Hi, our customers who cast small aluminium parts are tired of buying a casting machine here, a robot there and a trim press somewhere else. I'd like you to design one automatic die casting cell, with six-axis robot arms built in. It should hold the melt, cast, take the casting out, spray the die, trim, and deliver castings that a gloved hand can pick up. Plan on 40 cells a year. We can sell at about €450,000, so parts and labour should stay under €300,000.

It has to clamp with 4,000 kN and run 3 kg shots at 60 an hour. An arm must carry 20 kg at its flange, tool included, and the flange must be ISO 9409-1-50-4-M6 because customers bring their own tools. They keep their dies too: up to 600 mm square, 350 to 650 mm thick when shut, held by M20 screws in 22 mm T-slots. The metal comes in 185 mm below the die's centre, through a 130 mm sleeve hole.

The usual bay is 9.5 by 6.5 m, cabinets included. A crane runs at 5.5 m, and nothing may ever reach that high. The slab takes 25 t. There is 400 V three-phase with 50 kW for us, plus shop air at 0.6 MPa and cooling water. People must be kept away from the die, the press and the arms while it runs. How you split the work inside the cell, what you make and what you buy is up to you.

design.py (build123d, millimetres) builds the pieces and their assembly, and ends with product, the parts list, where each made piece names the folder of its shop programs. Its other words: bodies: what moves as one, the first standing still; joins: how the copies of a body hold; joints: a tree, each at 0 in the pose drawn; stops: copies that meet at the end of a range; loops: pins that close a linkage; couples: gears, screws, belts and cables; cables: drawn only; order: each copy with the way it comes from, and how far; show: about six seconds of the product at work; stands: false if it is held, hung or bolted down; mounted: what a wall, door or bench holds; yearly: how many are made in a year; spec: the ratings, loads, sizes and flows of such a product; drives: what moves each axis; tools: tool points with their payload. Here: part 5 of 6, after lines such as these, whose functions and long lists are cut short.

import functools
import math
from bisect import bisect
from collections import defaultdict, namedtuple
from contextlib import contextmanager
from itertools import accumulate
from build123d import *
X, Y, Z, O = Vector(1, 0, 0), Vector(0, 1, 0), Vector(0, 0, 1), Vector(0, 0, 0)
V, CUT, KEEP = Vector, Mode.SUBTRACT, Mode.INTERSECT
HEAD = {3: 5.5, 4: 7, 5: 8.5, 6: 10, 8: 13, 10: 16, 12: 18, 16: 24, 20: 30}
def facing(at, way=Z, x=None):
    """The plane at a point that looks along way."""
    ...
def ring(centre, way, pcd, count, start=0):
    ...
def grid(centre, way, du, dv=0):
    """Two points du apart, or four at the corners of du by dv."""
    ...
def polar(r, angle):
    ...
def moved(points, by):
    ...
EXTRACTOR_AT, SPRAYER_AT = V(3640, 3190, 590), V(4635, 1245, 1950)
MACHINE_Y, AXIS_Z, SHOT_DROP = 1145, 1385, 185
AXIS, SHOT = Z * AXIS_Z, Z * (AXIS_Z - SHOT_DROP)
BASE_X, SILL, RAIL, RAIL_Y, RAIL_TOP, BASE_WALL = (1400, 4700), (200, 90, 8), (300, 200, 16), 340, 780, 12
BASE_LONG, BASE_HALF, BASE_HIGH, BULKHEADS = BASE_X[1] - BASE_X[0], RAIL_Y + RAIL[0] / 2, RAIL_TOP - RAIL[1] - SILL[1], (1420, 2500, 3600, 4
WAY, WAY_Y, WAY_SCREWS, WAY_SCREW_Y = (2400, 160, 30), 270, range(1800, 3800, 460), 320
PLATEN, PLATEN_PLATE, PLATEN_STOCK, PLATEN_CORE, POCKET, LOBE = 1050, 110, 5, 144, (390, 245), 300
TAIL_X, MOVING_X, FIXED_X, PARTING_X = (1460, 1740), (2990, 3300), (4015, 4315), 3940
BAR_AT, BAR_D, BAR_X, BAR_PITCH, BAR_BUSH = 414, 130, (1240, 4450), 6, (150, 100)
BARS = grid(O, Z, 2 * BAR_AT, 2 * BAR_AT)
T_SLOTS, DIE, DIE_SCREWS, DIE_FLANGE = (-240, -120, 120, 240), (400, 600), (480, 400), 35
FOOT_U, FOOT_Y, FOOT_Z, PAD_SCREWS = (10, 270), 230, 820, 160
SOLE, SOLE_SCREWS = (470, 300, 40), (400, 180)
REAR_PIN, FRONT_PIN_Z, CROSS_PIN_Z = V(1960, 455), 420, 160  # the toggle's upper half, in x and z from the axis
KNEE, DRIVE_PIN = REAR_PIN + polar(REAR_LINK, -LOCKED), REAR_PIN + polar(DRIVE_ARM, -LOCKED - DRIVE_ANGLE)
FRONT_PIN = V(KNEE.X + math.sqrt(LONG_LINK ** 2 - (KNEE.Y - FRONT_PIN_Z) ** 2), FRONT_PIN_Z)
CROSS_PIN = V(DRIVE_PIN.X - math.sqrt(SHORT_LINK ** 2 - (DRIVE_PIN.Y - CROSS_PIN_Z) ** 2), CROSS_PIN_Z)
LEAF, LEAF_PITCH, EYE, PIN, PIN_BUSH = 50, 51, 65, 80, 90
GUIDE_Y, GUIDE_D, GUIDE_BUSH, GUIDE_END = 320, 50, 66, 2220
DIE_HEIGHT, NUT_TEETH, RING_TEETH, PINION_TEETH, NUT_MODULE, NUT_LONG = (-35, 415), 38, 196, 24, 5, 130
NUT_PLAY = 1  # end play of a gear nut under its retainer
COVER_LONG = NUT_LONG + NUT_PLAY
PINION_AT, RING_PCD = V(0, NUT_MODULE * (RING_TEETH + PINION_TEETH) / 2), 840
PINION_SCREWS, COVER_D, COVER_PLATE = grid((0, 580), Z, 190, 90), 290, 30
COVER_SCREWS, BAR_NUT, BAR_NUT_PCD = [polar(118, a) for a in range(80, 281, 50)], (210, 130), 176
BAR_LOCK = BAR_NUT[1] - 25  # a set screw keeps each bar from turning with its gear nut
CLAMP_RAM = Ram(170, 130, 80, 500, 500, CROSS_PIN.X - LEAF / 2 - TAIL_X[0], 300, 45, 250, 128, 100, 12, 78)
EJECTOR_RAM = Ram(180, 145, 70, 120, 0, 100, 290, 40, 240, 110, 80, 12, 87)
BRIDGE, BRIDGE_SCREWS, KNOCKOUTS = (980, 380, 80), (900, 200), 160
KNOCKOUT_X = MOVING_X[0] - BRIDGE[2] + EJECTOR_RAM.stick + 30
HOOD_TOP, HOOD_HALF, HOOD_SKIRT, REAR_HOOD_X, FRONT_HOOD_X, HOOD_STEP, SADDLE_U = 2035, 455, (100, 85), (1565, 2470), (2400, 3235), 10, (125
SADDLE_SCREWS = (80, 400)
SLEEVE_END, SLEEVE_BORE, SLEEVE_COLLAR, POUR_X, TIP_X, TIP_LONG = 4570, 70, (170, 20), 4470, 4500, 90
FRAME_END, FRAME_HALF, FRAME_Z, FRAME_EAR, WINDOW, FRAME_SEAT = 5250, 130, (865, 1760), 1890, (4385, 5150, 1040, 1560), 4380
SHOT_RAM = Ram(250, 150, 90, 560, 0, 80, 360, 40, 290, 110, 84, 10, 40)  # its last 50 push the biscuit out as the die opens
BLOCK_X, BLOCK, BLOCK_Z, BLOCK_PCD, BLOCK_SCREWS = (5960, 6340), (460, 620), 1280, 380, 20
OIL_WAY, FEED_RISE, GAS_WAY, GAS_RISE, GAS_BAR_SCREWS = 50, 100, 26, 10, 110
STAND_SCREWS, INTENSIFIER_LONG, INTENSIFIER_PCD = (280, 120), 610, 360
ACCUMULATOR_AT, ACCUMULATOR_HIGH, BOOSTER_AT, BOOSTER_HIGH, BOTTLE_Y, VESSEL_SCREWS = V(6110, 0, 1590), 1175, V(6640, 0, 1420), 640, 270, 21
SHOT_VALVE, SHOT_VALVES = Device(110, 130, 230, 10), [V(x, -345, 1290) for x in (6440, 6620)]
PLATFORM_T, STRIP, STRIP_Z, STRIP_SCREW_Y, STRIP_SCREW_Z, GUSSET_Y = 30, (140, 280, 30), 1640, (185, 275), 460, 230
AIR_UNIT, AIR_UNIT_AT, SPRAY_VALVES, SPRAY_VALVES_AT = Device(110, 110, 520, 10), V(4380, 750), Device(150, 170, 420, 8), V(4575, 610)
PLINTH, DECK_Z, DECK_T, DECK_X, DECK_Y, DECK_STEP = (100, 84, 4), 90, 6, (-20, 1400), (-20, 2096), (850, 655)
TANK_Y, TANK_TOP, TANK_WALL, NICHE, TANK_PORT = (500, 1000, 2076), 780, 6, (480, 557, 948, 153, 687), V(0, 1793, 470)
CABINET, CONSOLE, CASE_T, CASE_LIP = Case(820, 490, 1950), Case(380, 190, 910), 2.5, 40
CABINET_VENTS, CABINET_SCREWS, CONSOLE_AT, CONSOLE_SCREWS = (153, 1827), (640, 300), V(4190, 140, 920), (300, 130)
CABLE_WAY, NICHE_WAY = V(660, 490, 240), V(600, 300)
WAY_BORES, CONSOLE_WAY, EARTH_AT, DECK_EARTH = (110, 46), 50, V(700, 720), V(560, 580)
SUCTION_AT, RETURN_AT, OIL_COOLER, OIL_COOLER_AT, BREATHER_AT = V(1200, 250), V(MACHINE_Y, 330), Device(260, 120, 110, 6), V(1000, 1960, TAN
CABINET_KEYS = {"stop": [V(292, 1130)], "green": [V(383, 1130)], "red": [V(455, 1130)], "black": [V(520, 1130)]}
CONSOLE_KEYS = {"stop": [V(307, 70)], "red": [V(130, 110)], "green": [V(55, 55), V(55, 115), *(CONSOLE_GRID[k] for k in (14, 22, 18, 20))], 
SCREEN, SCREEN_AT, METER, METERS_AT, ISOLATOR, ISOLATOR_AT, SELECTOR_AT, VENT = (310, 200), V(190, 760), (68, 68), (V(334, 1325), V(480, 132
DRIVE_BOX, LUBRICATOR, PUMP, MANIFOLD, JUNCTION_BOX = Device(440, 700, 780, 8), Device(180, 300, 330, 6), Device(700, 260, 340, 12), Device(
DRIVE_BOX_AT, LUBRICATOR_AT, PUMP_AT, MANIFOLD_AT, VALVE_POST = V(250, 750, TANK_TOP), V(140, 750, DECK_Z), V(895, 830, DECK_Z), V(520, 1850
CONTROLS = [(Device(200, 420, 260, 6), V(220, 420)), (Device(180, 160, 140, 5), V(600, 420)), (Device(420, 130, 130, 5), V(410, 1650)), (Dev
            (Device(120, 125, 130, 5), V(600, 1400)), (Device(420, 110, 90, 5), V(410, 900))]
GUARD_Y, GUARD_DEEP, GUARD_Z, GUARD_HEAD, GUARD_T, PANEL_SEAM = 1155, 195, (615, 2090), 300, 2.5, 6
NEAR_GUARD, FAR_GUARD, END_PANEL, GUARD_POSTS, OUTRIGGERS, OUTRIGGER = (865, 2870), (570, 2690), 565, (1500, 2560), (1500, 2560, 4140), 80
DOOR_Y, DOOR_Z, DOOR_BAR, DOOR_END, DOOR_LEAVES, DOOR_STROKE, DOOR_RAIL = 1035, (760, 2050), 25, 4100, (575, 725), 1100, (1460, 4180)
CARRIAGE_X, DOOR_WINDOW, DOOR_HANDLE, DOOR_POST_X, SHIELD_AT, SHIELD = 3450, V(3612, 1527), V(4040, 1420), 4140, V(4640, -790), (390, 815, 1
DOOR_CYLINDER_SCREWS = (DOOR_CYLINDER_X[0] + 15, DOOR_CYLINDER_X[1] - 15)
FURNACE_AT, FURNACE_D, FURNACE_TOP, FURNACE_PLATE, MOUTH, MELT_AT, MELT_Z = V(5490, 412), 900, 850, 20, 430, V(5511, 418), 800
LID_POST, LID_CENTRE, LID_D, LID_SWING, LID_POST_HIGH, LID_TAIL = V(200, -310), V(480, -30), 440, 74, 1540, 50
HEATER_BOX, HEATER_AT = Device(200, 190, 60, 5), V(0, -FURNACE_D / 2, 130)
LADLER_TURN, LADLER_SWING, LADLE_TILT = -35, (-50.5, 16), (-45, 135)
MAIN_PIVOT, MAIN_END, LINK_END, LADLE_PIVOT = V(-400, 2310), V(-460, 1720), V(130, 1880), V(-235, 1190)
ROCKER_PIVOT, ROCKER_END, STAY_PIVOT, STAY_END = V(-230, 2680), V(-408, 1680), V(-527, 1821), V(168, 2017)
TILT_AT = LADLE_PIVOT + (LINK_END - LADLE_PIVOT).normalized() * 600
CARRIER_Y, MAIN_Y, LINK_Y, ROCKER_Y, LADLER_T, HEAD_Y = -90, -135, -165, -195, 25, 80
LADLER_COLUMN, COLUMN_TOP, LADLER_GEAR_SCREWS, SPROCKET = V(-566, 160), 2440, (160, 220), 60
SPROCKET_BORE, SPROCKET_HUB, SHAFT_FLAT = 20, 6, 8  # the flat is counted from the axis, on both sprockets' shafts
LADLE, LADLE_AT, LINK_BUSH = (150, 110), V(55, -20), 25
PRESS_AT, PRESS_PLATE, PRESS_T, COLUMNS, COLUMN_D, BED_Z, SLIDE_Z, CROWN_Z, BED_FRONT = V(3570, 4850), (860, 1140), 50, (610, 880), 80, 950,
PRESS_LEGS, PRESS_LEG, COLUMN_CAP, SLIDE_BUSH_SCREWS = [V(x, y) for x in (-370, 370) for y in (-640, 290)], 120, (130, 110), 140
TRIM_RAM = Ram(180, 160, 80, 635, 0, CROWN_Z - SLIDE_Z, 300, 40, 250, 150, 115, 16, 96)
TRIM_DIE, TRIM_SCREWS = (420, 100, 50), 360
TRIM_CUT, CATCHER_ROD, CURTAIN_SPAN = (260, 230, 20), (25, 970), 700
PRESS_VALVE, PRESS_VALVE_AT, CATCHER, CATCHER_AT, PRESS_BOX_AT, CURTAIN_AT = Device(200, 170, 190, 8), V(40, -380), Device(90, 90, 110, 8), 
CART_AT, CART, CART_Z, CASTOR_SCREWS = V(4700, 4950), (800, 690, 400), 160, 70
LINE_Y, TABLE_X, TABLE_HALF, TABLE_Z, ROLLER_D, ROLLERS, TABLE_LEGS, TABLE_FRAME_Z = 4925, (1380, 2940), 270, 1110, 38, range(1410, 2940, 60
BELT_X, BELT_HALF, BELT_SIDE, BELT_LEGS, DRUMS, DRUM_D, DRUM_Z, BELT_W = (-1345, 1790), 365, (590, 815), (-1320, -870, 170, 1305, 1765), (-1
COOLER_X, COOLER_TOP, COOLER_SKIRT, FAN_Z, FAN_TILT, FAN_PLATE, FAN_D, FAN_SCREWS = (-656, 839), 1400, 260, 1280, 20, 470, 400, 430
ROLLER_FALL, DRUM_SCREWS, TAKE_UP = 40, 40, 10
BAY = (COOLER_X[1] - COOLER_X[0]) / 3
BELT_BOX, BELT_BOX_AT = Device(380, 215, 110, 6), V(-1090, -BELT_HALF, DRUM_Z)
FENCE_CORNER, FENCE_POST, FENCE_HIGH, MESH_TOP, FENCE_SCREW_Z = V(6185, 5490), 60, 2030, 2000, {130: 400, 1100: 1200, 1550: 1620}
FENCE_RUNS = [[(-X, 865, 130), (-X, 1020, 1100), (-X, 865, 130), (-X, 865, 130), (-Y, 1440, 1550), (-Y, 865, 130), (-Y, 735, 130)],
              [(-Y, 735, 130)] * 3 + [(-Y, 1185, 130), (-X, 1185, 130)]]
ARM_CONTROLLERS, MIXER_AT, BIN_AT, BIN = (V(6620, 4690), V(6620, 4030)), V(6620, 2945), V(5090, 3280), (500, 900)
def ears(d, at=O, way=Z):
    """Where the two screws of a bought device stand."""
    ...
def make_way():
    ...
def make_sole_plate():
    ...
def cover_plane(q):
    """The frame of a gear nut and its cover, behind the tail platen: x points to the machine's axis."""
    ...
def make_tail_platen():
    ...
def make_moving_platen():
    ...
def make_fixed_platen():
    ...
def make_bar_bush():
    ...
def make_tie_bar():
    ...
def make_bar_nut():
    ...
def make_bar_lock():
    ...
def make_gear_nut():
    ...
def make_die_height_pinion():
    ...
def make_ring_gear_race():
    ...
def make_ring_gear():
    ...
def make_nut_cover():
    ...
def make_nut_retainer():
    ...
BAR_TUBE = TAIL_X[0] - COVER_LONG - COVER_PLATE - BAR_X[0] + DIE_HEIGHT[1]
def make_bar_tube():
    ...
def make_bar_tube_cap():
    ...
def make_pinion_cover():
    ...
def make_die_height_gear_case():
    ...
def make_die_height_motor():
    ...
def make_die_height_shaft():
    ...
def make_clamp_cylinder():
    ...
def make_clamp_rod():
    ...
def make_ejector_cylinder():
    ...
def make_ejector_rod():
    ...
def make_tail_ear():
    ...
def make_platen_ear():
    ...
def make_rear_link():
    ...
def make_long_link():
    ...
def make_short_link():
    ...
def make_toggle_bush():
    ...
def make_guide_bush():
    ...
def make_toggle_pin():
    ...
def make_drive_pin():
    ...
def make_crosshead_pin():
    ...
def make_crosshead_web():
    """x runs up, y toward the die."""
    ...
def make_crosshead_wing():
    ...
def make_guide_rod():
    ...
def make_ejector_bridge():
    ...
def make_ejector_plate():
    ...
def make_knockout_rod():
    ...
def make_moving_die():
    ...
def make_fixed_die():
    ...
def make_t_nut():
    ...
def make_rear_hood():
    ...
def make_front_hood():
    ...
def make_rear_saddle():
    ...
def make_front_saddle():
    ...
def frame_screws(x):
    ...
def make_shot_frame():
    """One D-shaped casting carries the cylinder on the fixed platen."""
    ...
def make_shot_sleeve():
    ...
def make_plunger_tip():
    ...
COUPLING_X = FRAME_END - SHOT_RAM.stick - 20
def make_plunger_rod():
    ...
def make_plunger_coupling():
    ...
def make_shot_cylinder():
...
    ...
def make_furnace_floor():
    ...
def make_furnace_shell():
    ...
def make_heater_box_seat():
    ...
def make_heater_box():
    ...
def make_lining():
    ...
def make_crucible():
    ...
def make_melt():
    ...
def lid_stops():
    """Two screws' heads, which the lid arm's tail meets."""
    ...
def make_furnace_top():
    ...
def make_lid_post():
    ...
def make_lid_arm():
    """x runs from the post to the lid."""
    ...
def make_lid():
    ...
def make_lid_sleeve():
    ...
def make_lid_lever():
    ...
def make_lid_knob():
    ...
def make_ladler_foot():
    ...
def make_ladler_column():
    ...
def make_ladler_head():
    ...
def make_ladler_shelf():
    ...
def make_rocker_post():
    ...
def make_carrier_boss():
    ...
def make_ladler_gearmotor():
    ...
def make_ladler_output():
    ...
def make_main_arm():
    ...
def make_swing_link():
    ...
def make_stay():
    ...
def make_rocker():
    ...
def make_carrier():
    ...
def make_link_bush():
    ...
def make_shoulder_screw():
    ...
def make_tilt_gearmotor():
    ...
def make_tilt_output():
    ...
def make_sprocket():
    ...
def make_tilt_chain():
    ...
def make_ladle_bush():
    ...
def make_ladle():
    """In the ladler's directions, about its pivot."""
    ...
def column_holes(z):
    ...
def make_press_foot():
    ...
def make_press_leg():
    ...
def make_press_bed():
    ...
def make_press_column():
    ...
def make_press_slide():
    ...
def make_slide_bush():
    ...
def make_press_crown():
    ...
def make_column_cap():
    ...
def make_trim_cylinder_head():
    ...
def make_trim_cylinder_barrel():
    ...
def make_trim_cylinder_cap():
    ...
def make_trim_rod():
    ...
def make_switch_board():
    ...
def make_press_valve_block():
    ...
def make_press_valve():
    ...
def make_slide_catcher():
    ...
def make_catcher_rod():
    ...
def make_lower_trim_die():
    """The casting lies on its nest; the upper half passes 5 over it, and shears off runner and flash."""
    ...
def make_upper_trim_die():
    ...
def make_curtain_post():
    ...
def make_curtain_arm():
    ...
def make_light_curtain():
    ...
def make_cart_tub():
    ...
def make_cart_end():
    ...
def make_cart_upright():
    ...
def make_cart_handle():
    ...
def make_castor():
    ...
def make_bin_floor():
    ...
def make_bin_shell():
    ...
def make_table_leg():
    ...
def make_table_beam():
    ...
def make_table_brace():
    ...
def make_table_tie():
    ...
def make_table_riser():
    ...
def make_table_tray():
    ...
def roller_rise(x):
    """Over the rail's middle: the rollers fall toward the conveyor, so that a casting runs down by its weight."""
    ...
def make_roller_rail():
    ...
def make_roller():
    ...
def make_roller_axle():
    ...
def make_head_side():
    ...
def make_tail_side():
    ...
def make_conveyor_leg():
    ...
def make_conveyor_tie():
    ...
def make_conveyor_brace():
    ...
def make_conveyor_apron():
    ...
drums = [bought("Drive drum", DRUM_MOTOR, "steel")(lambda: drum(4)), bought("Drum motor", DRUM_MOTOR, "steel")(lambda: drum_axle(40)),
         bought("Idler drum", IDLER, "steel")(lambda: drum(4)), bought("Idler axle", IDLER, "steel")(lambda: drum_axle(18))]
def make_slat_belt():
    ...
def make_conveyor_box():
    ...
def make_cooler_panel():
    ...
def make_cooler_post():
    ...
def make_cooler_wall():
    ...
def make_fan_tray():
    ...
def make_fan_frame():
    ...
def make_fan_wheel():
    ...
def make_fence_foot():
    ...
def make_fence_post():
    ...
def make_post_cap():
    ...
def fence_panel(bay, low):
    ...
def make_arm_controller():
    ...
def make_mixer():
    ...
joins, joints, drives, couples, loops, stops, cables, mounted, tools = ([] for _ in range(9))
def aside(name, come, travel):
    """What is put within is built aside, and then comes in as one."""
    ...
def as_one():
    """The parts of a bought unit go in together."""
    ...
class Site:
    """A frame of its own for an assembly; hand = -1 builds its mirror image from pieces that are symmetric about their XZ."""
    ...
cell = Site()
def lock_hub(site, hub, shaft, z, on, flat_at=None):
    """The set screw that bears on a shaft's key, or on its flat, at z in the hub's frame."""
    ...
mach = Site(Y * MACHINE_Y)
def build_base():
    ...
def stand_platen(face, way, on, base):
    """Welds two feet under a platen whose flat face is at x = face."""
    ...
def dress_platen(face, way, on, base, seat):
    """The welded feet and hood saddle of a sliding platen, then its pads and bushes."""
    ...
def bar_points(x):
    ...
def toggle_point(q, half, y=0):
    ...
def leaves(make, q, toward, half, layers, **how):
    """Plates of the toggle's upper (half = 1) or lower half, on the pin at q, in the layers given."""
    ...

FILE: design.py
def bushed(make, q, toward, half, layers, on, come, **how):
    """Leaves that get their bushes on the bench."""
    with aside(f"{make.name} {half}", come, 300):
        names = leaves(make, q, toward, half, layers, on=on)
        leaves(make_toggle_bush, q, toward, half, layers, on=on, step={"from": [0, 1, 0], "travel": 51}, press=names)
    return names

def build_clamp():
    tail_face, halves = facing(X * TAIL_X[0] + AXIS, X), ((1, "upper"), (-1, "lower"))
    with aside("tail platen", Z, 300):
        tail = mach.put(make_tail_platen, tail_face, on="tail")
        for half, _ in halves:
            ears = leaves(make_tail_ear, REAR_PIN, REAR_PIN + X, half, (3, 5), on="tail", come=X, weld=tail)
            leaves(make_toggle_bush, REAR_PIN, KNEE, half, (3, 5), on="tail", step={"from": [0, 1, 0], "travel": 51}, press=ears)
        mach.put(make_pinion_cover, facing(tail_face.from_local_coords(PINION_AT + Y * 100), -X), on="tail", come=-X, weld=tail)
        pads = dress_platen(TAIL_X[0], X, "tail", tail, make_rear_saddle)
    with aside("crosshead", X, 200):
        middle = X * CROSS_PIN.X + AXIS
        wing = mach.put(make_crosshead_wing, facing(middle - X * (LEAF / 2), X), on="crosshead")
        web = mach.put(make_crosshead_web, Plane(middle - Y * (LEAF / 2), Z, Y), on="crosshead", come=X, weld=wing)
        mach.put(make_guide_bush, *[facing(q, X) for q in grid(middle - X * (LEAF / 2), X, 2 * GUIDE_Y)], on="crosshead", come=X, press=wing)
        for half, _ in halves:
            leaves(make_toggle_bush, CROSS_PIN, KNEE, half, (0,), on="crosshead", come=Y, press=web)
    mach.put(make_guide_rod, *[facing(q, X) for q in grid(X * (TAIL_X[0] + PLATEN_PLATE) + AXIS, X, 2 * GUIDE_Y)], on="tail", come=X)
    mach.screw(20, 150, grid(tail_face.origin, X, 2 * GUIDE_Y), -X, "tail")
    with as_one():
        ram = mach.put(make_clamp_cylinder, tail_face, on="tail", come=-X, travel=800) + mach.put(make_clamp_rod, tail_face, on="crosshead")
    mach.screw(20, 80, ring(tail_face.origin - X * CLAMP_RAM.thick, X, CLAMP_RAM.pcd, 4, 45), -X, "tail")
    mach.screw(12, 70, ring(middle + X * (LEAF / 2), X, CLAMP_RAM.end_pcd, 4, 45), X, "crosshead")
    with aside("moving platen", Z, 300):
        moving = mach.put(make_moving_platen, facing(X * MOVING_X[1] + AXIS, -X), on="platen")
        for half, _ in halves:
            ears = leaves(make_platen_ear, FRONT_PIN, FRONT_PIN - X, half, (2, 4), on="platen", come=-X, weld=moving)
            leaves(make_toggle_bush, FRONT_PIN, KNEE, half, (2, 4), on="platen", step={"from": [0, 1, 0], "travel": 51}, press=ears)
        dress_platen(MOVING_X[1], -X, "platen", moving, make_front_saddle)
        mach.put(make_bar_bush, *[facing(q, X) for q in bar_points(MOVING_X[0])], on="platen", come=-X, press=moving)
        bridge = X * (MOVING_X[0] - BRIDGE[2]) + AXIS
        with aside("ejector", -X, PARTING_X - MOVING_X[0]):
            mach.put(make_ejector_bridge, facing(bridge + V(BRIDGE[2], -BRIDGE[0]) / 2, Y, Z), on="platen", come=X)
            with as_one():
                ejector = mach.put(make_ejector_cylinder, facing(bridge, X), on="platen", come=-X) + mach.put(make_ejector_rod, facing(bridge, X), on="ejector")
            mach.screw(20, 80, ring(bridge - X * EJECTOR_RAM.thick, X, EJECTOR_RAM.pcd, 4, 45), -X, "platen")
            back = X * (KNOCKOUT_X - 30) + AXIS
            with aside("knockouts", X, 40):
                mach.put(make_ejector_plate, facing(back, X), on="ejector")
                mach.put(make_knockout_rod, *[facing(q, X) for q in grid(back + X * 30, X, KNOCKOUTS, KNOCKOUTS)], on="ejector", come=X, travel=20)
                mach.screw(12, 50, grid(back, X, KNOCKOUTS, KNOCKOUTS), -X, "ejector")
            mach.screw(12, 50, ring(back + X * 30, X, EJECTOR_RAM.end_pcd, 4, 45), X, "ejector")
        mach.screw(20, 110, grid(bridge, X, *BRIDGE_SCREWS), -X, "platen")
        fit_die(make_moving_die, MOVING_X[1], X, "platen", 700)
    mach.joint("die height", "slide", "frame", "tail", tail_face.origin, X, DIE_HEIGHT, after={"clamp": CLAMP_RAM.stroke})
    mach.joint("clamp", "slide", "tail", "crosshead", middle, -X, (0, CLAMP_RAM.stroke))
    mach.joint("platen", "slide", "tail", "platen", X * MOVING_X[1] + AXIS, -X)
    mach.joint("ejector", "slide", "platen", "ejector", bridge, X, (0, EJECTOR_RAM.stroke), after={"clamp": CLAMP_RAM.stroke})
    mach.ends("clamp", (0, CLAMP_RAM.stroke), ram[::-1])
    mach.ends("ejector", (0, EJECTOR_RAM.stroke), ejector[::-1])
    mach.drive("clamp", ram, 115000, 186000, 250)  # opening, on the pump's 125 l/min; the toggle makes 556 of stroke, and gains 27 times at the lock
    mach.drive("ejector", ejector, 230000, 230000, 125)

    # Five-point toggle: the crosshead straightens each knee through a short link.
    for half, word in halves:
        short, rear, long = (f"{word} {kind} link" for kind in ("short", "rear", "long"))
        pin = lambda make, q, on, into: joins.extend([name, other, "press"] for name in mach.put(make, facing(toggle_point(q, half, -make().bounding_box().size.Z / 2), Y), on=on, come=-Y) for other in into)
        shorts = bushed(make_short_link, DRIVE_PIN, CROSS_PIN, half, (1,), short, X)
        pin(make_crosshead_pin, CROSS_PIN, short, shorts)
        rears = leaves(make_rear_link, REAR_PIN, KNEE, half, (2,), on=rear, come=Z * half, travel=60)
        pin(make_drive_pin, DRIVE_PIN, rear, rears)
        rears += leaves(make_rear_link, REAR_PIN, KNEE, half, (4,), on=rear, come=Z * half, travel=60)
        pin(make_toggle_pin, REAR_PIN, rear, rears)
        longs = bushed(make_long_link, KNEE, FRONT_PIN, half, (3, 5), long, Z * half)
        pin(make_toggle_pin, KNEE, rear, rears)
        pin(make_toggle_pin, FRONT_PIN, long, longs)
        mach.joint(rear, "hinge", "tail", rear, toggle_point(REAR_PIN, half), Y)
        mach.joint(long, "hinge", rear, long, toggle_point(KNEE, half), Y)
        mach.joint(short, "hinge", "crosshead", short, toggle_point(CROSS_PIN, half), Y)
        mach.loop(short, rear, toggle_point(DRIVE_PIN, half), Y)
        mach.loop(long, "platen", toggle_point(FRONT_PIN, half), Y)
    return pads


def fit_die(make, face, way, on, travel):
    at = X * face + AXIS
    for side in (-1, 1):
        mach.put(make_t_nut, *[facing(q, way) for q in grid(at + Z * (side * DIE_SCREWS[1] / 2), X, DIE_SCREWS[0])], on=on, travel=PLATEN - 200)
    mach.put(make, facing(at, way, Y if way.X < 0 else -Y), on=on, come=way, travel=travel)
    mach.screw(20, 70, grid(at + way * DIE_FLANGE, X, *DIE_SCREWS), way, on)


def build_die_height(bars, pad, stop):
    """One motor turns the ring gear, and this the four nuts, which are caught between the tail platen and their retainers."""
    face = facing(X * TAIL_X[0] + AXIS, X)
    on_back = lambda plane: Plane(face.from_local_coords(plane.origin), face.from_local_coords(plane.x_dir) - face.origin, -X)
    with as_one():
        gear = mach.put(make_ring_gear_race, facing(face.origin, -X), on="tail", come=-X, travel=900) + mach.put(make_ring_gear, facing(face.origin, -X), on="ring gear")
    mach.screw(12, 80, ring(face.origin - X * 60, X, RING_PCD, 8, 22.5), -X, "tail", singly=True)
    mach.joint("ring gear", "hinge", "tail", "ring gear", face.origin, X)
    for k, (q, bar) in enumerate(zip(BARS, bars), 1):
        seat, body = on_back(cover_plane(q)), f"gear nut {k}"
        nut = mach.put(make_gear_nut, seat.offset(NUT_PLAY / 2), on=body, come=-X, travel=240)
        with aside(f"nut cover {k}", -X, 260):
            shell = mach.put(make_nut_cover, seat, on="tail")
            end = mach.put(make_nut_retainer, seat.offset(COVER_LONG), on="tail", come=-X, weld=shell)
            tube = mach.put(make_bar_tube, seat.offset(COVER_LONG + COVER_PLATE), on="tail", come=-X, weld=end)
            cap = mach.put(make_bar_tube_cap, seat.offset(COVER_LONG + COVER_PLATE + BAR_TUBE), on="tail", come=-X, weld=tube)
        mach.screw(12, 180, [seat.from_local_coords(s + Z * (COVER_LONG + COVER_PLATE)) for s in COVER_SCREWS], -X, "tail", singly=True)
        mach.joint(body, "hinge", "tail", body, seat.origin, X)
        mach.couple(body, "die height", [nut[0], bar], ratio=360 / BAR_PITCH)
        if k == 1:
            mach.couple("ring gear", body, [gear[1], nut[0]], ratio=-NUT_TEETH / RING_TEETH)
            mach.ends("die height", DIE_HEIGHT[1:], [cap[0], bar])
    mach.ends("die height", DIE_HEIGHT[:1], [pad, stop])
    axis = face.from_local_coords(PINION_AT)
    with aside("die height drive", -X, 140):
        seat, turn = facing(axis - X * NUT_LONG, -X, -Y), Y.rotate(Axis.X, 180 / PINION_TEETH)
        with as_one():
            motor = [mach.put(make, seat, on="tail")[0] for make in (make_die_height_gear_case, make_die_height_motor)] + mach.put(make_die_height_shaft, facing(seat.origin, -X, turn), on="die height pinion")
        pinion = mach.put(make_die_height_pinion, facing(axis - X * 10, -X, turn), on="die height pinion", come=X, press=motor[2:])
    mach.screw(12, 180, [face.from_local_coords(q - Z * (NUT_LONG + 25)) for q in PINION_SCREWS], -X, "tail")
    mach.joint("die height pinion", "hinge", "tail", "die height pinion", axis, X)
    mach.couple("die height pinion", "ring gear", [pinion[0], gear[1]], ratio=-RING_TEETH / PINION_TEETH)
    mach.drive("die height", [motor[0], motor[2]], 60000, 64000, 8, True)


def build_machine():
    rails = build_base()
    build_tank()
    for s in (-1, 1):
        mach.put(make_way, Plane((BASE_X[0], s * WAY_Y, RAIL_TOP + WAY[2] * (s < 0)), X, Z * s))
    mach.screw(12, 45, [V(x, s * WAY_SCREW_Y, RAIL_TOP + WAY[2]) for s in (-1, 1) for x in WAY_SCREWS], Z)
    stop = mach.screw(12, 20, grid((TAIL_X[0] + FOOT_U[0] + DIE_HEIGHT[0] - HEAD[12] / 2, 0, RAIL_TOP + WAY[2]), Z, 0, 2 * FOOT_Y), Z)
    soles = grid((sum(FIXED_X) / 2, 0, RAIL_TOP), Z, 0, 2 * RAIL_Y)
    with aside("fixed platen", Z, 300):
        fixed = mach.put(make_fixed_platen, facing(X * FIXED_X[0] + AXIS, X))
        mach.put(make_sole_plate, *soles, come=-Z, weld=stand_platen(FIXED_X[0], X, "frame", fixed))
        mach.put(make_bar_bush, *[facing(q, X) for q in bar_points(FIXED_X[0]) + [X * FIXED_X[0] + SHOT]], come=-X, press=fixed)
        mach.put(make_shot_sleeve, facing(X * PARTING_X + SHOT, X), come=-X)
        fit_die(make_fixed_die, FIXED_X[0], -X, "frame", 100)
    mach.screw(16, 60, [q for at in soles for q in grid(at + Z * SOLE[2], Z, *SOLE_SCREWS)], Z)
    with aside("clamp", Z, 1300):
        pads = build_clamp()
    outward = lambda q: Y * math.copysign(1, q.Y)
    bars = mach.put(make_tie_bar, *[facing(q, X, outward(q)) for q in bar_points(BAR_X[0])], come=X)
    mach.put(make_bar_nut, *[facing(q, X, outward(q)) for q in bar_points(FIXED_X[1])], come=X, travel=150)
    for q in bar_points(FIXED_X[1] + BAR_LOCK):
        mach.put(make_bar_lock, facing(q + outward(q) * (BAR_NUT[0] / 2 - 2), outward(q)), come=outward(q))
    mach.screw(12, 150, [s for q in bar_points(FIXED_X[1] + BAR_NUT[1]) for s in ring(q, X, BAR_NUT_PCD, 4, 45)], X)
    build_die_height(bars, pads[0], stop[0])
    for make, span, x, lower, on in ((make_front_hood, FRONT_HOOD_X, MOVING_X[1] - sum(SADDLE_U) / 2, HOOD_STEP, "platen"), (make_rear_hood, REAR_HOOD_X, TAIL_X[0] + sum(SADDLE_U) / 2, 0, "tail")):
        mach.put(make, facing((span[0], 0, HOOD_TOP - lower), X), on=on)
        mach.screw(5, 8, grid((x, 0, HOOD_TOP - lower), Z, *SADDLE_SCREWS), Z, on)


def build_shot():
    mach.put(make_shot_frame, O, come=X, travel=300)
    for q in frame_screws(FRAME_SEAT):
        mach.screw(20, 100, [q], X, then=Y * q.Y)
    with aside("plunger", X, 900):
        coupling = mach.put(make_plunger_coupling, facing(X * COUPLING_X + SHOT, X), on="plunger")
        mach.put(make_plunger_rod, facing(X * (TIP_X + TIP_LONG) + SHOT, X), on="plunger", come=-X, weld=coupling)
        mach.put(make_plunger_tip, facing(X * TIP_X + SHOT, X), on="plunger", come=-X)
    seat = facing(X * FRAME_END + SHOT, -X)
    with as_one():
        ram = mach.put(make_shot_cylinder, seat, come=X, travel=160) + mach.put(make_shot_rod, seat, on="plunger")
    mach.screw(20, 80, ring(seat.origin + X * SHOT_RAM.thick, X, SHOT_RAM.pcd, 4, 45), X, singly=True)
    for q in ring(X * COUPLING_X + SHOT, X, SHOT_RAM.end_pcd, 4, 45):
        mach.screw(10, 40, [q], -X, "plunger", travel=60, then=Y * math.copysign(200, q.Y))
    mach.joint("shot", "slide", "frame", "plunger", seat.origin, -X, (0, SHOT_RAM.stroke))
    mach.ends("shot", (0, SHOT_RAM.stroke), ram[::-1])
    mach.drive("shot", ram, 245000, 440000, 9000)
    under = V(sum(BLOCK_X) / 2, 0, BLOCK_Z - BLOCK[1] / 2)
    with aside("shot block", X, 100):
        foot = mach.put(make_stand_plate, X * under.X, floor=True)
        legs = mach.put(make_stand_leg, *grid((under.X, 0, 20), Z, 0, 340), weld=foot)
        mach.put(make_stand_plate, under - Z * 20, weld=legs)
        mach.put(make_shot_block, facing((BLOCK_X[0], 0, BLOCK_Z), X))
        mach.screw(16, 45, grid(under - Z * 20, Z, *STAND_SCREWS), -Z)
    mach.screw(20, 140, ring(X * (BLOCK_X[0] - 100) + SHOT, X, BLOCK_PCD, BLOCK_SCREWS), -X, singly=True)
    mach.put(make_intensifier, X * BLOCK_X[1] + SHOT, come=X, travel=50)
    mach.screw(20, 80, ring(X * (BLOCK_X[1] + 50) + SHOT, X, INTENSIFIER_PCD, 8, 22.5), X, singly=True)
    for at in SHOT_VALVES:
        mach.mount(make_shot_valve, SHOT_VALVE, at, Z, 20, top=make_shot_valve_pilot)
    for make, at in ((make_shot_accumulator, ACCUMULATOR_AT), (make_booster_accumulator, BOOSTER_AT)):
        mach.put(make, at, travel=50)
        mach.screw(20, 80, grid(at + Z * 40, Z, VESSEL_SCREWS, VESSEL_SCREWS), Z)
    top, booster = ACCUMULATOR_AT + Z * ACCUMULATOR_HIGH, BOOSTER_AT + Z * BOOSTER_HIGH
    with aside("gas bar", Z, 100):
        bar = mach.put(make_gas_bar, facing(top + V(0, BOTTLE_Y + 80, 35), -Y))
        for way in (Y, -Y):
            mach.put(make_gas_bar_cap, facing(top + way * (BOTTLE_Y + 80) + Z * (35 + GAS_RISE), way), come=way, weld=bar)
    mach.screw(16, 100, grid(top + Z * 70, Z, GAS_BAR_SCREWS), Z)
    mach.put(make_gas_bottle, *[facing(q, -Z) for q in grid(top, Z, 0, 2 * BOTTLE_Y)], come=-Z, travel=40)
    mach.put(make_gas_valve, *[facing(q, -Z) for q in grid(top - Z * BOTTLES[0], Z, 0, 2 * BOTTLE_Y)], come=-Z, travel=30)
    mach.put(make_small_gas_bottle, booster, travel=40)
    mach.put(make_gas_valve, booster + Z * BOTTLES[1])


def build_platform():
    with aside("platform", Z, 400):
        deck = mach.put(make_platform, Z * (SPRAYER_AT.Z - PLATFORM_T))
        strips = mach.put(make_platform_strip, *[facing((FIXED_X[1], s * GUSSET_Y, STRIP_Z), X) for s in (-1, 1)], come=-Z, weld=deck)
        mach.put(make_platform_gusset, *[facing(Y * (s * GUSSET_Y + 15), -Y) for s in (-1, 1)], come=-Z, weld=deck + strips)
    for s in (-1, 1):
        for y in STRIP_SCREW_Y:
            mach.screw(20, 65, [V(FIXED_X[1] + STRIP[2], s * y, AXIS_Z + STRIP_SCREW_Z)], X, travel=180, then=Y * (s * 400) if y > GUSSET_Y else None)
    mach.mount(make_air_unit, AIR_UNIT, AIR_UNIT_AT + Z * SPRAYER_AT.Z, Z, 20)
    mach.mount(make_spray_valves, SPRAY_VALVES, SPRAY_VALVES_AT + Z * SPRAYER_AT.Z, Z, 20)


outriggers = defaultdict(list)


def build_outriggers(base):
    for s in (-1, 1):
        for x in OUTRIGGERS + ((CONSOLE_AT.X + CONSOLE.w / 2, SHIELD_AT.X) if s < 0 else ()):
            outriggers[s] += mach.put(make_outrigger if x in GUARD_POSTS else make_short_outrigger if x in OUTRIGGERS else make_console_arm, facing((x, s * BASE_HALF, GUARD_Z[0] - OUTRIGGER / 2), Y * s), come=Y * s, weld=base)


def build_tank():
    y0, z = DECK_Y[0], PLINTH[1] / 2
    long = cell.put(make_long_plinth, *[facing((x, y0, z), Y) for x in (DECK_X[0] + 50, DECK_STEP[0] - 50)], floor=True)
    long += cell.put(make_short_plinth, facing((DECK_X[1] - 50, DECK_STEP[1], z), Y), floor=True)
    cell.put(make_cross_plinth, *[facing((DECK_X[0] + 100, y, z), X) for y in (y0 + 50, DECK_Y[1] - 50)], weld=long)
    deck = cell.put(make_deck, Z * (DECK_Z - DECK_T), weld=long)
    walls = [cell.put(make, facing(Y * y, -Y), weld=deck)[0] for make, y in ((make_suction_side, TANK_Y[1] + TANK_WALL), (make_tank_side, TANK_Y[2]))]
    walls += cell.put(make_tank_front, facing(O, X), weld=deck + walls) + cell.put(make_tank_back, facing(X * (DECK_X[1] - TANK_WALL), X), weld=deck + walls)
    walls += cell.put(make_niche_wall, facing(X * (NICHE[0] - TANK_WALL), X), weld=deck)
    lid = cell.put(make_tank_lid, Z * (TANK_TOP - TANK_WALL), weld=walls)
    for at, way, wall in ((V(SUCTION_AT.X, TANK_Y[1], SUCTION_AT.Y), -Y, walls[0]), (TANK_PORT, -X, walls[2]), (V(DECK_X[1], RETURN_AT.X, RETURN_AT.Y), X, walls[3])):
        cell.put(make_tank_socket, facing(at, way), come=way, weld=[wall])
    cell.put(make_breather, BREATHER_AT, weld=lid)
    cell.earth(DECK_EARTH + Z * DECK_Z, Z, deck)
    cell.nuts(8, cabinet_screws(DECK_Z), Z, deck)
    cell.nuts(DRIVE_BOX.screw, drive_box_screws(O), Z, lid)
    cell.nuts(MANIFOLD.screw, ears(MANIFOLD, MANIFOLD_AT), Z, lid)
    cell.mount(make_oil_cooler, OIL_COOLER, OIL_COOLER_AT, Z, 10)
    x, y0, y1, top = VALVE_POST
    post = cell.put(make_valve_post, facing(X * x, X), weld=lid)
    roof = facing((x, (y0 + y1) / 2 + 20, 1360), -X)
    cell.put(make_valve_roof, roof, come=-X, weld=post)
    cell.mount(make_junction_box, JUNCTION_BOX, (x, roof.origin.Y, top - 150), -X, 14)
    with as_one():
        cell.put(make_clamp_manifold, MANIFOLD_AT, come=-X)
        cell.put(make_clamp_valve, MANIFOLD_AT)
    cell.screw(10, 20, ears(MANIFOLD, MANIFOLD_AT + Z * 4), Z)
    cell.put(make_drive_box, facing(DRIVE_BOX_AT, Z, Y), travel=50)
    cell.screw(8, 16, drive_box_screws(Z * 4), Z)
    cell.mount(make_pump, PUMP, PUMP_AT, Z, 20, wall=deck)
    cell.put(make_lubricator, LUBRICATOR_AT, step={"path": [[0, 0, 75], [-300, 0, 0]]})
    cell.screw(6, 10, ears(LUBRICATOR, LUBRICATOR_AT + Z * 4), Z)


def build_case(at, c, wrap, side, door, keys, screws, inside, more):
    site, t = Site(at), CASE_T
    with aside(wrap.name, Z, 60):
        body = site.put(wrap, facing(X * t, X))
        sides = [site.put(side, facing(X * x, X), come=X * s, weld=body)[0] for x, s in ((0, -1), (c.w - t, 1))]
        site.nuts(5, moved(door_screws(c), Y * t), -Y, body)
        inside(site, body, sides)
    site.screw(8, 16, grid((c.w / 2, c.d / 2, t), Z, *screws), Z, travel=CASE_LIP + 20, then=-Y * c.d)
    with aside(door.name, -Y, 110):
        front = site.put(door, facing(Y * t, -Y))
        if c is CABINET:
            site.earth((EARTH_AT.X, t, EARTH_AT.Y), Y, front)
        parts = {"stop": make_stop_button, "green": make_green_button, "red": make_red_button, "black": make_black_button}
        for make, spots in [(parts[word], spots) for word, spots in keys.items()] + list(more):
            site.put(make, *[facing((q.X, 0, q.Y), -Y) for q in spots], come=-Y, snap=front)
    site.screw(5, 12, door_screws(c), -Y)


def fill_console(site, body, sides):
    site.put(grommets[1], V(CONSOLE_WAY + CASE_T, CONSOLE.d / 2), come=-Z, snap=body)


def fill_cabinet(site, body, sides):
    site.earth((EARTH_AT.X, CABINET.d - CASE_T, EARTH_AT.Y), -Y, body)
    site.put(grommets[0], facing(CABLE_WAY - Z * DECK_Z, -Y), come=Y, snap=body)
    for make, (unit, q) in zip(controls, CONTROLS):
        site.mount(make, unit, (q.X, CABINET.d - CASE_T, q.Y), -Y, 2 * unit.screw + 2, wall=body)
    for x, way, side in zip((0, CABINET.w), (-X, X), sides):
        site.put(make_filter_fan, *[facing((x, 210, z), way) for z in CABINET_VENTS], come=way, snap=[side])


def build_guard(s, span, head, back, sill, panel, bar, leaves):
    """s: -1 on the operator's side, 1 on the far side."""
    word, (x0, x1), (low, top), out = "near door" if s < 0 else "far door", span, GUARD_Z, Y * s
    middle = s * (GUARD_Y - GUARD_DEEP / 2)
    rail = mach.put(make_door_rail, facing((DOOR_RAIL[0], s * DOOR_Y, low + 40), X), weld=outriggers[s])
    mach.nuts(8, [V(x, s * DOOR_Y, low + 80) for x in DOOR_CYLINDER_SCREWS], Z, rail)
    with as_one():
        ram = mach.put(make_door_cylinder, out * DOOR_Y) + mach.put(make_door_carriage, V(CARRIAGE_X, s * DOOR_Y), on=word)
    mach.screw(8, 65, [V(x, s * DOOR_Y, low + 135) for x in DOOR_CYLINDER_SCREWS], Z)
    posts = mach.put(make_guard_post, *[V(x, s * (GUARD_Y - GUARD_DEEP + 25), low) for x in GUARD_POSTS], weld=outriggers[s])
    frame = mach.put(sill, facing((x0, s * (GUARD_Y - GUARD_T - 20), low + 20), X), weld=outriggers[s])
    frame += mach.put(head, Plane((x0 + GUARD_T, middle, top), -Y, X), weld=posts)
    frame += mach.put(back, facing(Y * (middle + GUARD_DEEP / 2), -Y), come=Y, weld=frame[1:])
    end = mach.put(make_guard_end, facing((x0, middle, 0), X), come=-X, weld=frame)
    mach.put(make_door_slot_plate, Plane((x1 - GUARD_T * (s > 0), middle, 0), out, X * s), come=X, weld=frame[1:])
    for make, x in ((make_end_panel, x0), (panel, x0 + END_PANEL), (panel, (x0 + x1) / 2), (make_end_panel, x1 - END_PANEL)):
        mach.put(make, facing((x, s * GUARD_Y + GUARD_T * (s < 0), 0), -Y), come=out, weld=frame)
    start, face = DOOR_END - sum(w for _, w in leaves), s * (DOOR_Y + DOOR_BAR / 2)
    with aside(word, X, 250):
        bars = mach.put(bar, facing((start, s * DOOR_Y, DOOR_Z[0] + DOOR_BAR / 2), X), on=word)
        sheets = [mach.put(make, facing((x, face, DOOR_Z[0] + DOOR_BAR), Z, X * -s), on=word, weld=bars)[0] for (make, _), x in zip(leaves, (start + leaves[0][1] / 2, DOOR_END - leaves[1][1] / 2))]
        mach.put(bar, facing((start, s * DOOR_Y, DOOR_Z[1] - DOOR_BAR / 2), X), on=word, weld=sheets)
        if s < 0:
            mach.put(make_door_window, facing((DOOR_WINDOW.X, face + 8, DOOR_WINDOW.Y), -Y), on=word, come=Y, glue=sheets[1:])
            mach.put(make_door_handle, facing((DOOR_HANDLE.X, face, DOOR_HANDLE.Y), -Y), on=word, come=-Y)
            mach.screw(6, 14, grid((DOOR_HANDLE.X, face + 2, DOOR_HANDLE.Y), Y, 0, 160), Y, word)
    mach.screw(6, 40, grid((CARRIAGE_X, s * DOOR_Y, DOOR_Z[0] + DOOR_BAR), Z, 200), Z, word)
    post = mach.put(make_door_post, V(DOOR_POST_X, s * DOOR_Y, low + 80), weld=rail)
    mach.put(make_door_fork, facing((DOOR_POST_X - 30, s * DOOR_Y, DOOR_Z[1] - 20), Z, -X), travel=40, weld=post)
    mach.put(make_safety_edge, facing((DOOR_POST_X - 30, s * DOOR_Y, sum(DOOR_Z) / 2), -X), come=out, glue=post)
    post += mach.put(make_return_bar, facing((DOOR_POST_X, s * (DOOR_Y - 30), DOOR_Z[1] - 30), -out), weld=post)
    mach.put(make_return_sheet, Plane((DOOR_POST_X, 0, 0), out, X * s), come=-X, weld=post)
    if s > 0:
        for z in SWITCH_Z:
            mach.mount(make_switch_box, SWITCH_BOX, (x0, middle, z), -X, 12, wall=end)
    mach.joint(word, "slide", "frame", word, (CARRIAGE_X, s * DOOR_Y, DOOR_Z[0]), -X, (0, DOOR_STROKE))
    mach.ends(word, (0, DOOR_STROKE), ram[::-1])
    mach.drive(word, ram, 750, 750, 800)


def build_guards():
    narrow, wide = DOOR_LEAVES
    build_guard(-1, NEAR_GUARD, make_near_guard_head, make_near_guard_back, make_near_guard_sill, make_near_panel, make_near_door_bar, ((make_narrow_leaf, narrow), (make_window_leaf, wide)))
    build_guard(1, FAR_GUARD, make_far_guard_head, make_far_guard_back, make_far_guard_sill, make_far_panel, make_far_door_bar, ((make_wide_leaf, wide),) * 2)
    under = CONSOLE_AT + V(CONSOLE.w / 2, CONSOLE.d / 2)
    leg = cell.put(make_console_leg, V(under.X, under.Y, GUARD_Z[0]), weld=outriggers[-1])
    cell.put(make_console_plate, under - Z * 10, weld=leg)
    way = polar(1, SHIELD[3])
    post = mach.put(make_shield_post, facing(SHIELD_AT + Z * GUARD_Z[0], Z, way), weld=outriggers[-1])
    mach.put(make_splash_shield, facing(SHIELD_AT + Z * SHIELD[1] + way * (SHIELD[0] / 2 + 20) - Z.cross(way) * 12, Z, way), come=way, travel=50, weld=post)
    build_case(Z * DECK_Z, CABINET, make_cabinet_wrap, make_cabinet_side, make_cabinet_door, CABINET_KEYS, CABINET_SCREWS, fill_cabinet,
               ((make_meter, METERS_AT), (make_isolator, [ISOLATOR_AT]), (make_selector, [SELECTOR_AT])))
    build_case(CONSOLE_AT, CONSOLE, make_console_wrap, make_console_side, make_console_door, CONSOLE_KEYS, CONSOLE_SCREWS, fill_console, ((make_screen, [SCREEN_AT]),))


def build_furnace():
    site, top = Site(FURNACE_AT), Z * FURNACE_TOP
    floor = site.put(make_furnace_floor, O, floor=True)
    shell = site.put(make_furnace_shell, facing(Z * 6, Z, Y), weld=floor)
    seat = site.put(make_heater_box_seat, facing(HEATER_AT, -Y), come=-Y, weld=shell)
    site.earth(HEATER_AT + V(90, -6, HEATER_BOX.h / 2), Z, seat)
    site.put(make_crucible, O, rests=site.put(make_lining, O, rests=floor))
    site.put(make_melt, O)
    with aside("furnace top", Z, 30):
        plate_ = site.put(make_furnace_top, top - Z * FURNACE_PLATE)
        site.put(make_lid_post, top + LID_POST, weld=plate_)
    joins.append([plate_[0], shell[0], "weld"])
    heads = site.screw(12, 20, moved(lid_stops(), top), Z)
    site.mount(make_heater_box, HEATER_BOX, HEATER_AT - Y * 12, -Y, 12)
    way, out = (LID_CENTRE - LID_POST).normalized(), polar(1, -40)
    with aside("furnace lid", Z, LID_POST_HIGH - FURNACE_TOP + 10):
        arm = site.put(make_lid_arm, facing(top + LID_POST, Z, way), on="furnace lid")
        site.put(make_lid, top + LID_CENTRE + Z * 15, on="furnace lid", weld=arm)
        tube = site.put(make_lid_sleeve, top + LID_POST + Z * 15, on="furnace lid", weld=arm)
        root = LID_POST + Z * (LID_POST_HIGH - 70) + out * 24.15
        site.put(make_lid_lever, facing(root, out, Z), on="furnace lid", come=out, weld=tube)
        site.put(make_lid_knob, facing(root + out * 320, out, Z), on="furnace lid", come=out)
    site.joint("furnace lid", "hinge", "frame", "furnace lid", top + LID_POST, Z, (0, LID_SWING), holds_by="hand", lifts_off=True)
    for end, head in zip((0, LID_SWING), heads):
        site.ends("furnace lid", (end,), [arm[0], head])

def build_ladler():
    site = Site(MELT_AT, LADLER_TURN)
    spot = lambda q, y: V(q.X, y, q.Y)
    layer = lambda y, q=O: facing(spot(q, y), -Y)
    foot = site.put(make_ladler_foot, LADLER_COLUMN, floor=True)
    column = site.put(make_ladler_column, LADLER_COLUMN + Z * 20, weld=foot)
    head = site.put(make_ladler_head, layer(HEAD_Y + 20), come=-Y, weld=column)
    shelf = site.put(make_ladler_shelf, layer(HEAD_Y + 146), come=Y, travel=20, weld=column)
    site.earth((LADLER_COLUMN.X + 300, HEAD_Y + 140, 1570), -Y, shelf)
    site.put(make_rocker_post, layer(HEAD_Y, ROCKER_PIVOT), come=-Y, weld=head)
    site.mount(make_junction_box, JUNCTION_BOX, (LADLER_COLUMN.X + 205, HEAD_Y + 140, 1400), -Y, 10)
    with as_one():
        motor = site.put(make_ladler_gearmotor, layer(HEAD_Y, MAIN_PIVOT), come=-Y, travel=50) + site.put(make_ladler_output, layer(HEAD_Y, MAIN_PIVOT), on="ladler arm")
    site.screw(12, 45, grid(spot(MAIN_PIVOT, HEAD_Y + 20), Y, *LADLER_GEAR_SCREWS), Y)
    site.put(make_main_arm, layer(MAIN_Y), on="ladler arm", come=-Y, travel=50)
    site.screw(12, 50, ring(spot(MAIN_PIVOT, MAIN_Y - LADLER_T), Y, 110, 4, 45), -Y, "ladler arm")
    with aside("carrier", site.way(X), 400):
        carrier = site.put(make_carrier, layer(CARRIER_Y), on="carrier")
        site.put(make_carrier_boss, *[layer(CARRIER_Y - 20, q) for q in (LINK_END, STAY_END)], on="carrier", come=-Y, weld=carrier)
        site.put(make_ladle_bush, layer(CARRIER_Y, LADLE_PIVOT), on="carrier", come=Y, press=carrier)
        cup = site.put(make_ladle, spot(LADLE_PIVOT, 0), on="ladle", come=Y, travel=60)
        with as_one():
            tilt = site.put(make_tilt_gearmotor, layer(CARRIER_Y, TILT_AT), on="carrier", come=Y, travel=60) + site.put(make_tilt_output, layer(CARRIER_Y, TILT_AT), on="tilt output")
        site.screw(6, 25, [layer(CARRIER_Y + 8, TILT_AT).from_local_coords(q) for q in ring(O, Z, 80, 4, 17)], Y, "carrier")
        wheels = []
        for q, on in ((TILT_AT, "tilt output"), (LADLE_PIVOT, "ladle")):
            hub = layer(CARRIER_Y - 21, q)
            wheels += site.put(make_sprocket, hub, on=on, come=-Y, travel=30)
            lock_hub(site, hub, SPROCKET_BORE, SPROCKET_HUB / 2, on, SHAFT_FLAT)
        chain = site.put(make_tilt_chain, layer(CARRIER_Y - 27.5), on="carrier", come=-Y, travel=20)
    for make, y, on, ends in ((make_swing_link, LINK_Y, "swing link", ((MAIN_END, "ladler arm"), (LINK_END, "carrier"))), (make_stay, LINK_Y, "stay", ((STAY_PIVOT, "ladler arm"), (STAY_END, "carrier"))),
                              (make_rocker, ROCKER_Y, "rocker", ((ROCKER_PIVOT, "frame"), (ROCKER_END, "swing link")))):
        with aside(on, site.way(-Y), 40):
            bar = site.put(make, layer(y), on=on)
            site.put(make_link_bush, *[layer(y, q) for q, _ in ends], on=on, come=Y, travel=40, press=bar)
        for q, holder in ends:
            site.put(make_shoulder_screw, layer(y, q), on=holder, come=-Y, travel=60)
    site.joint("ladler", "hinge", "frame", "ladler arm", spot(MAIN_PIVOT, MAIN_Y), -Y, LADLER_SWING)
    for body, on, q, y in (("swing link", "ladler arm", MAIN_END, LINK_Y), ("carrier", "swing link", LINK_END, LINK_Y), ("stay", "ladler arm", STAY_PIVOT, LINK_Y), ("rocker", "frame", ROCKER_PIVOT, ROCKER_Y), ("tilt output", "carrier", TILT_AT, CARRIER_Y)):
        site.joint(body, "hinge", on, body, spot(q, y - 10), -Y)
    site.loop("rocker", "swing link", spot(ROCKER_END, ROCKER_Y - 10), -Y)
    site.loop("stay", "carrier", spot(STAY_END, LINK_Y - 10), -Y)
    site.joint("ladle tilt", "hinge", "carrier", "ladle", spot(LADLE_PIVOT, CARRIER_Y - 10), -Y, LADLE_TILT)
    site.couple("tilt output", "ladle tilt", wheels, belt=chain[0])
    site.drive("ladler", motor, 1100, 2000, 25, True)
    site.drive("ladle tilt", tilt, 50, 100, 90, True)
    tools.append({"on": cup[0], "at": list(site.point(spot(LADLE_PIVOT + LADLE_AT, 0))), "payload_kg": 3})


def build_press():
    site = Site(PRESS_AT)
    feet = site.put(make_press_foot, *PRESS_LEGS, floor=True)
    legs = site.put(make_press_leg, *moved(PRESS_LEGS, Z * 20), weld=feet)
    site.put(make_press_bed, Z * (BED_Z - PRESS_T), weld=legs)
    site.put(make_press_column, *column_holes(BED_Z), travel=20)
    site.screw(20, 80, column_holes(BED_Z - PRESS_T), -Z)
    site.put(make_lower_trim_die, Z * BED_Z)
    site.screw(12, 45, grid(Z * (BED_Z + 25), Z, TRIM_SCREWS, TRIM_SCREWS), Z)
    with aside("press slide", Z, 260):
        site.put(make_press_slide, Z * (SLIDE_Z - PRESS_T), on="trim slide")
        site.put(make_slide_bush, *column_holes(SLIDE_Z), on="trim slide")
        site.screw(10, 35, [s for q in column_holes(SLIDE_Z + 20) for s in ring(q, Z, SLIDE_BUSH_SCREWS, 3, 90)], Z, "trim slide")
    with aside("press crown", Z, 30):
        crown = site.put(make_press_crown, Z * (CROWN_Z - PRESS_T))
        site.put(make_switch_board, facing((-30, 220, CROWN_Z), Z, -X), travel=20, weld=crown)
    site.put(make_column_cap, *column_holes(CROWN_Z))
    site.screw(20, 200, column_holes(CROWN_Z + COLUMN_CAP[1]), Z)
    seat = facing(Z * CROWN_Z, -Z)
    with as_one():
        ram = [site.put(make, seat, on=on, travel=240)[0] for make, on in ((make_trim_cylinder_head, "frame"), (make_trim_cylinder_barrel, "frame"), (make_trim_cylinder_cap, "frame"), (make_trim_rod, "trim slide"))]
    site.screw(20, 80, ring(Z * (CROWN_Z + TRIM_RAM.thick), Z, TRIM_RAM.pcd * 1.2, 4, 45), Z)
    site.screw(16, 75, ring(Z * (SLIDE_Z - PRESS_T), Z, TRIM_RAM.end_pcd, 4, 45), -Z, "trim slide")
    site.put(make_upper_trim_die, facing(Z * (SLIDE_Z - PRESS_T), -Z), on="trim slide", come=-Z)
    site.screw(12, 45, grid(Z * (SLIDE_Z - PRESS_T - 25), Z, TRIM_SCREWS, TRIM_SCREWS), -Z, "trim slide")
    site.mount(make_press_valve_block, PRESS_VALVE, PRESS_VALVE_AT + Z * CROWN_Z, Z, 20, top=make_press_valve)
    site.put(make_catcher_rod, CATCHER_AT + Z * SLIDE_Z, on="trim slide", travel=250)
    site.screw(16, 75, [CATCHER_AT + Z * (SLIDE_Z - PRESS_T)], -Z, "trim slide")
    site.mount(make_slide_catcher, CATCHER, CATCHER_AT + Z * CROWN_Z, Z, 20, travel=CATCHER_ROD[1])
    site.mount(make_junction_box, JUNCTION_BOX, PRESS_BOX_AT + Z * CROWN_Z, Z, 20)
    site.joint("trim", "slide", "frame", "trim slide", seat.origin, -Z, (0, TRIM_RAM.stroke))
    site.ends("trim", (0,), [ram[3], ram[2]])
    site.ends("trim", (TRIM_RAM.stroke,), [ram[3], ram[0]])
    site.drive("trim", [ram[1], ram[3]], 210000, 280000, 100)
    spots = [CURTAIN_AT, CURTAIN_AT + Y * CURTAIN_SPAN]
    posts = site.put(make_curtain_post, *moved(spots, Z * 6), weld=site.put(make_fence_foot, *spots, floor=True))
    site.put(make_curtain_arm, facing(CURTAIN_AT + V(0, 30, CROWN_Z - 50), Y), weld=posts)
    for middle, post in zip(moved(spots, V(-30, 0, 1386)), posts):
        screws = grid(middle, X, 0, 900 + 2 * HEAD[5])
        site.nuts(5, screws, -X, [post])
        site.put(make_light_curtain, facing(middle, -X, Z), come=-X)
        site.screw(5, 12, moved(screws, -X * 4), -X)

    cart, (long, wide, high) = Site(CART_AT), CART
    wheels = grid(O, Z, long - 160, wide - 160)
    cart.put(make_castor, *wheels, floor=True)
    with aside("cart", Z, 30):
        tub = cart.put(make_cart_tub, facing((3 - long / 2, 0, CART_Z), X))
        ends = [cart.put(make_cart_end, facing((x, 0, CART_Z), X), come=X * s, weld=tub)[0] for x, s in ((-long / 2, -1), (long / 2 - 3, 1))]
        posts = cart.put(make_cart_upright, *grid((long / 2 + 20, 0, CART_Z), Z, 0, wide - 60), come=X, weld=ends)
        cart.put(make_cart_handle, facing((long / 2 + 20, 10 - wide / 2, CART_Z + 920), Y), weld=posts)
    cart.screw(8, 16, [s for q in wheels for s in grid(q + Z * (CART_Z + 3), Z, 0, CASTOR_SCREWS)], Z, travel=high + 20)
    cell.put(make_bin_shell, BIN_AT + Z * 3, weld=cell.put(make_bin_floor, BIN_AT, floor=True))


def build_table(site):
    (x0, x1), sides = TABLE_LEGS, (-TABLE_HALF, TABLE_HALF)
    legs = site.put(make_table_leg, *[V(x, y) for x in TABLE_LEGS for y in sides], floor=True)
    site.put(make_table_brace, *[facing((x0 + 30, y, 400), X) for y in sides], weld=legs)
    site.put(make_table_tie, *[facing((x, 30 - TABLE_HALF, z), Y) for x in TABLE_LEGS for z in (400, 780)], come=X, weld=legs)
    beams = site.put(make_table_beam, *[facing((x0 - 30, y, TABLE_FRAME_Z - 30), X) for y in sides], weld=legs)
    site.put(make_table_tray, V((x0 + x1) / 2, 0, TABLE_FRAME_Z), weld=beams)
    risers = site.put(make_table_riser, *[V(x, y, TABLE_FRAME_Z) for x in TABLE_LEGS for y in sides], weld=beams)
    site.put(make_roller_rail, facing((TABLE_X[0], -TABLE_HALF, TABLE_Z), X), weld=risers)
    for k, x in enumerate(ROLLERS, 1):
        middle = facing((x, 0, TABLE_Z + roller_rise(x)), Y)
        with as_one():
            site.put(make_roller_axle, middle, come=Y, travel=40)
            site.put(make_roller, middle, on=f"roller {k}")
        site.joint(f"roller {k}", "hinge", "frame", f"roller {k}", middle.origin, Y)
    site.put(make_roller_rail, facing((TABLE_X[0], TABLE_HALF, TABLE_Z), X), come=Y, weld=risers)


def build_conveyor():
    site, leg_y, middle = Site(Y * LINE_Y), BELT_HALF - 25, sum(BELT_SIDE) / 2
    legs = site.put(make_conveyor_leg, *[V(x, s * leg_y) for x in BELT_LEGS for s in (-1, 1)], floor=True)
    site.put(make_conveyor_tie, *[facing((x, 20 - leg_y, 450), Y) for x in BELT_LEGS], weld=legs)
    site.put(make_conveyor_brace, *[facing((BELT_LEGS[1] - 20, s * (leg_y - 35), 330), X) for s in (-1, 1)], come=-Z, weld=legs)
    side = lambda s: [site.put(make, Plane((x, s * BELT_HALF, middle), Z * (s * way.X), way), come=Y * s, weld=legs)[0] for make, x, way in ((make_head_side, BELT_X[0], X), (make_tail_side, BELT_X[1], -X))]
    sides, wheels = side(1), []
    with aside("belt", -Y, 2 * BELT_HALF):
        for k, (x, body) in enumerate(zip(DRUMS, ("conveyor", "idler"))):
            with as_one():
                wheels += [site.put(make, facing((x, 0, middle), Y), on=on)[0] for make, on in zip(drums[2 * k:], (body, "frame"))]
            site.joint(body, "hinge", "frame", body, (x, 0, middle), -Y)
        belt = site.put(make_slat_belt, facing((0, BELT_W / 2, middle), -Y), come=-Y, travel=BELT_W + 100)
    sides += side(-1)
    site.put(make_conveyor_apron, V(BELT_X[1] - 130, 0, BELT_SIDE[1] - 2), weld=sides)
    for s in (-1, 1):
        site.screw(10, 20, [q for x in DRUMS for q in grid((x, s * BELT_HALF, middle), Y, 0, DRUM_SCREWS)], Y * s)
    site.couple("idler", "conveyor", [wheels[2], wheels[0]], belt=belt[0])
    site.drive("conveyor", wheels[1::-1], 90, 180, 70)
    posts = site.put(make_cooler_post, *[V(COOLER_X[0] + k * BAY, s * (BELT_HALF - 12.5), BELT_SIDE[1]) for k in range(4) for s in (-1, 1)], weld=sides)
    panels = site.put(make_cooler_panel, *[facing((COOLER_X[0] + (k + 0.5) * BAY, s * BELT_HALF, BELT_SIDE[1]), Z, X * -s) for k in range(3) for s in (-1, 1)], weld=posts)
    site.put(make_cooler_wall, *[Plane((COOLER_X[0] + k * BAY - 10, 25 - BELT_HALF, COOLER_TOP - COOLER_SKIRT / 2), Z, Y) for k in range(4)], weld=posts)
    up = V(-math.sin(math.radians(FAN_TILT)), 0, math.cos(math.radians(FAN_TILT)))
    seats = [facing((COOLER_X[0] + (k + 0.5) * BAY - 3, 0, FAN_Z), up) for k in range(3)]
    trays = site.put(make_fan_tray, *[Plane(q.origin - Y * (BELT_HALF - 2), q.x_dir, Y) for q in seats], travel=250, weld=panels)
    for k, (seat, tray) in enumerate(zip(seats, trays), 1):
        site.nuts(6, grid(seat.origin, up, FAN_SCREWS, FAN_SCREWS), up, [tray])
        with as_one():
            fan = site.put(make_fan_frame, seat, step={"path": [list(up * 75), list(seat.x_dir * 20), [0, 0, 300]]}) + site.put(make_fan_wheel, seat, on=f"fan {k}")
        site.screw(6, 14, grid(seat.origin + up * 4, up, FAN_SCREWS, FAN_SCREWS), up)
        site.joint(f"fan {k}", "hinge", "frame", f"fan {k}", seat.origin, up)
        site.drive(f"fan {k}", fan, 1.2, 2.5, 8400)
    site.mount(make_conveyor_box, BELT_BOX, (BELT_BOX_AT.X, -BELT_HALF, middle), -Y, 14, wall=sides[2:3])
    site.earth((BELT_BOX_AT.X + 260, -BELT_HALF, middle), -Y, sides[2:3])
    build_table(site)


def build_fence():
    def post(at):
        foot = cell.put(make_fence_foot, at, floor=True)
        tube = cell.put(make_fence_post, at + Z * 6, travel=20, weld=foot)
        cell.put(make_post_cap, at + Z * FENCE_HIGH, weld=tube)
        return tube

    corner = post(FENCE_CORNER)
    for run in FENCE_RUNS:
        at, last = FENCE_CORNER, corner
        for way, bay, low in run:
            tubes = last, (last := post(at + way * bay))
            side, start, heights = way.cross(Z), at + way * (FENCE_POST / 2), (FENCE_SCREW_Z[low], MESH_TOP - 100)
            for reach, out, tube in zip((0, bay - FENCE_POST), (way, -way), tubes):
                cell.nuts(6, [start + way * reach + Z * z for z in heights], out, tube)
            cell.put(fence_panel(bay, low), Plane(start, way, side), come=side, travel=60)
            for reach, out in ((25, way), (bay - FENCE_POST - 25, -way)):
                cell.screw(6, 35, [start + way * reach + Z * z for z in heights], out)
            at += way * bay
    cell.put(make_arm_controller, *ARM_CONTROLLERS, floor=True, travel=20)
    cell.put(make_mixer, MIXER_AT, floor=True, travel=20)
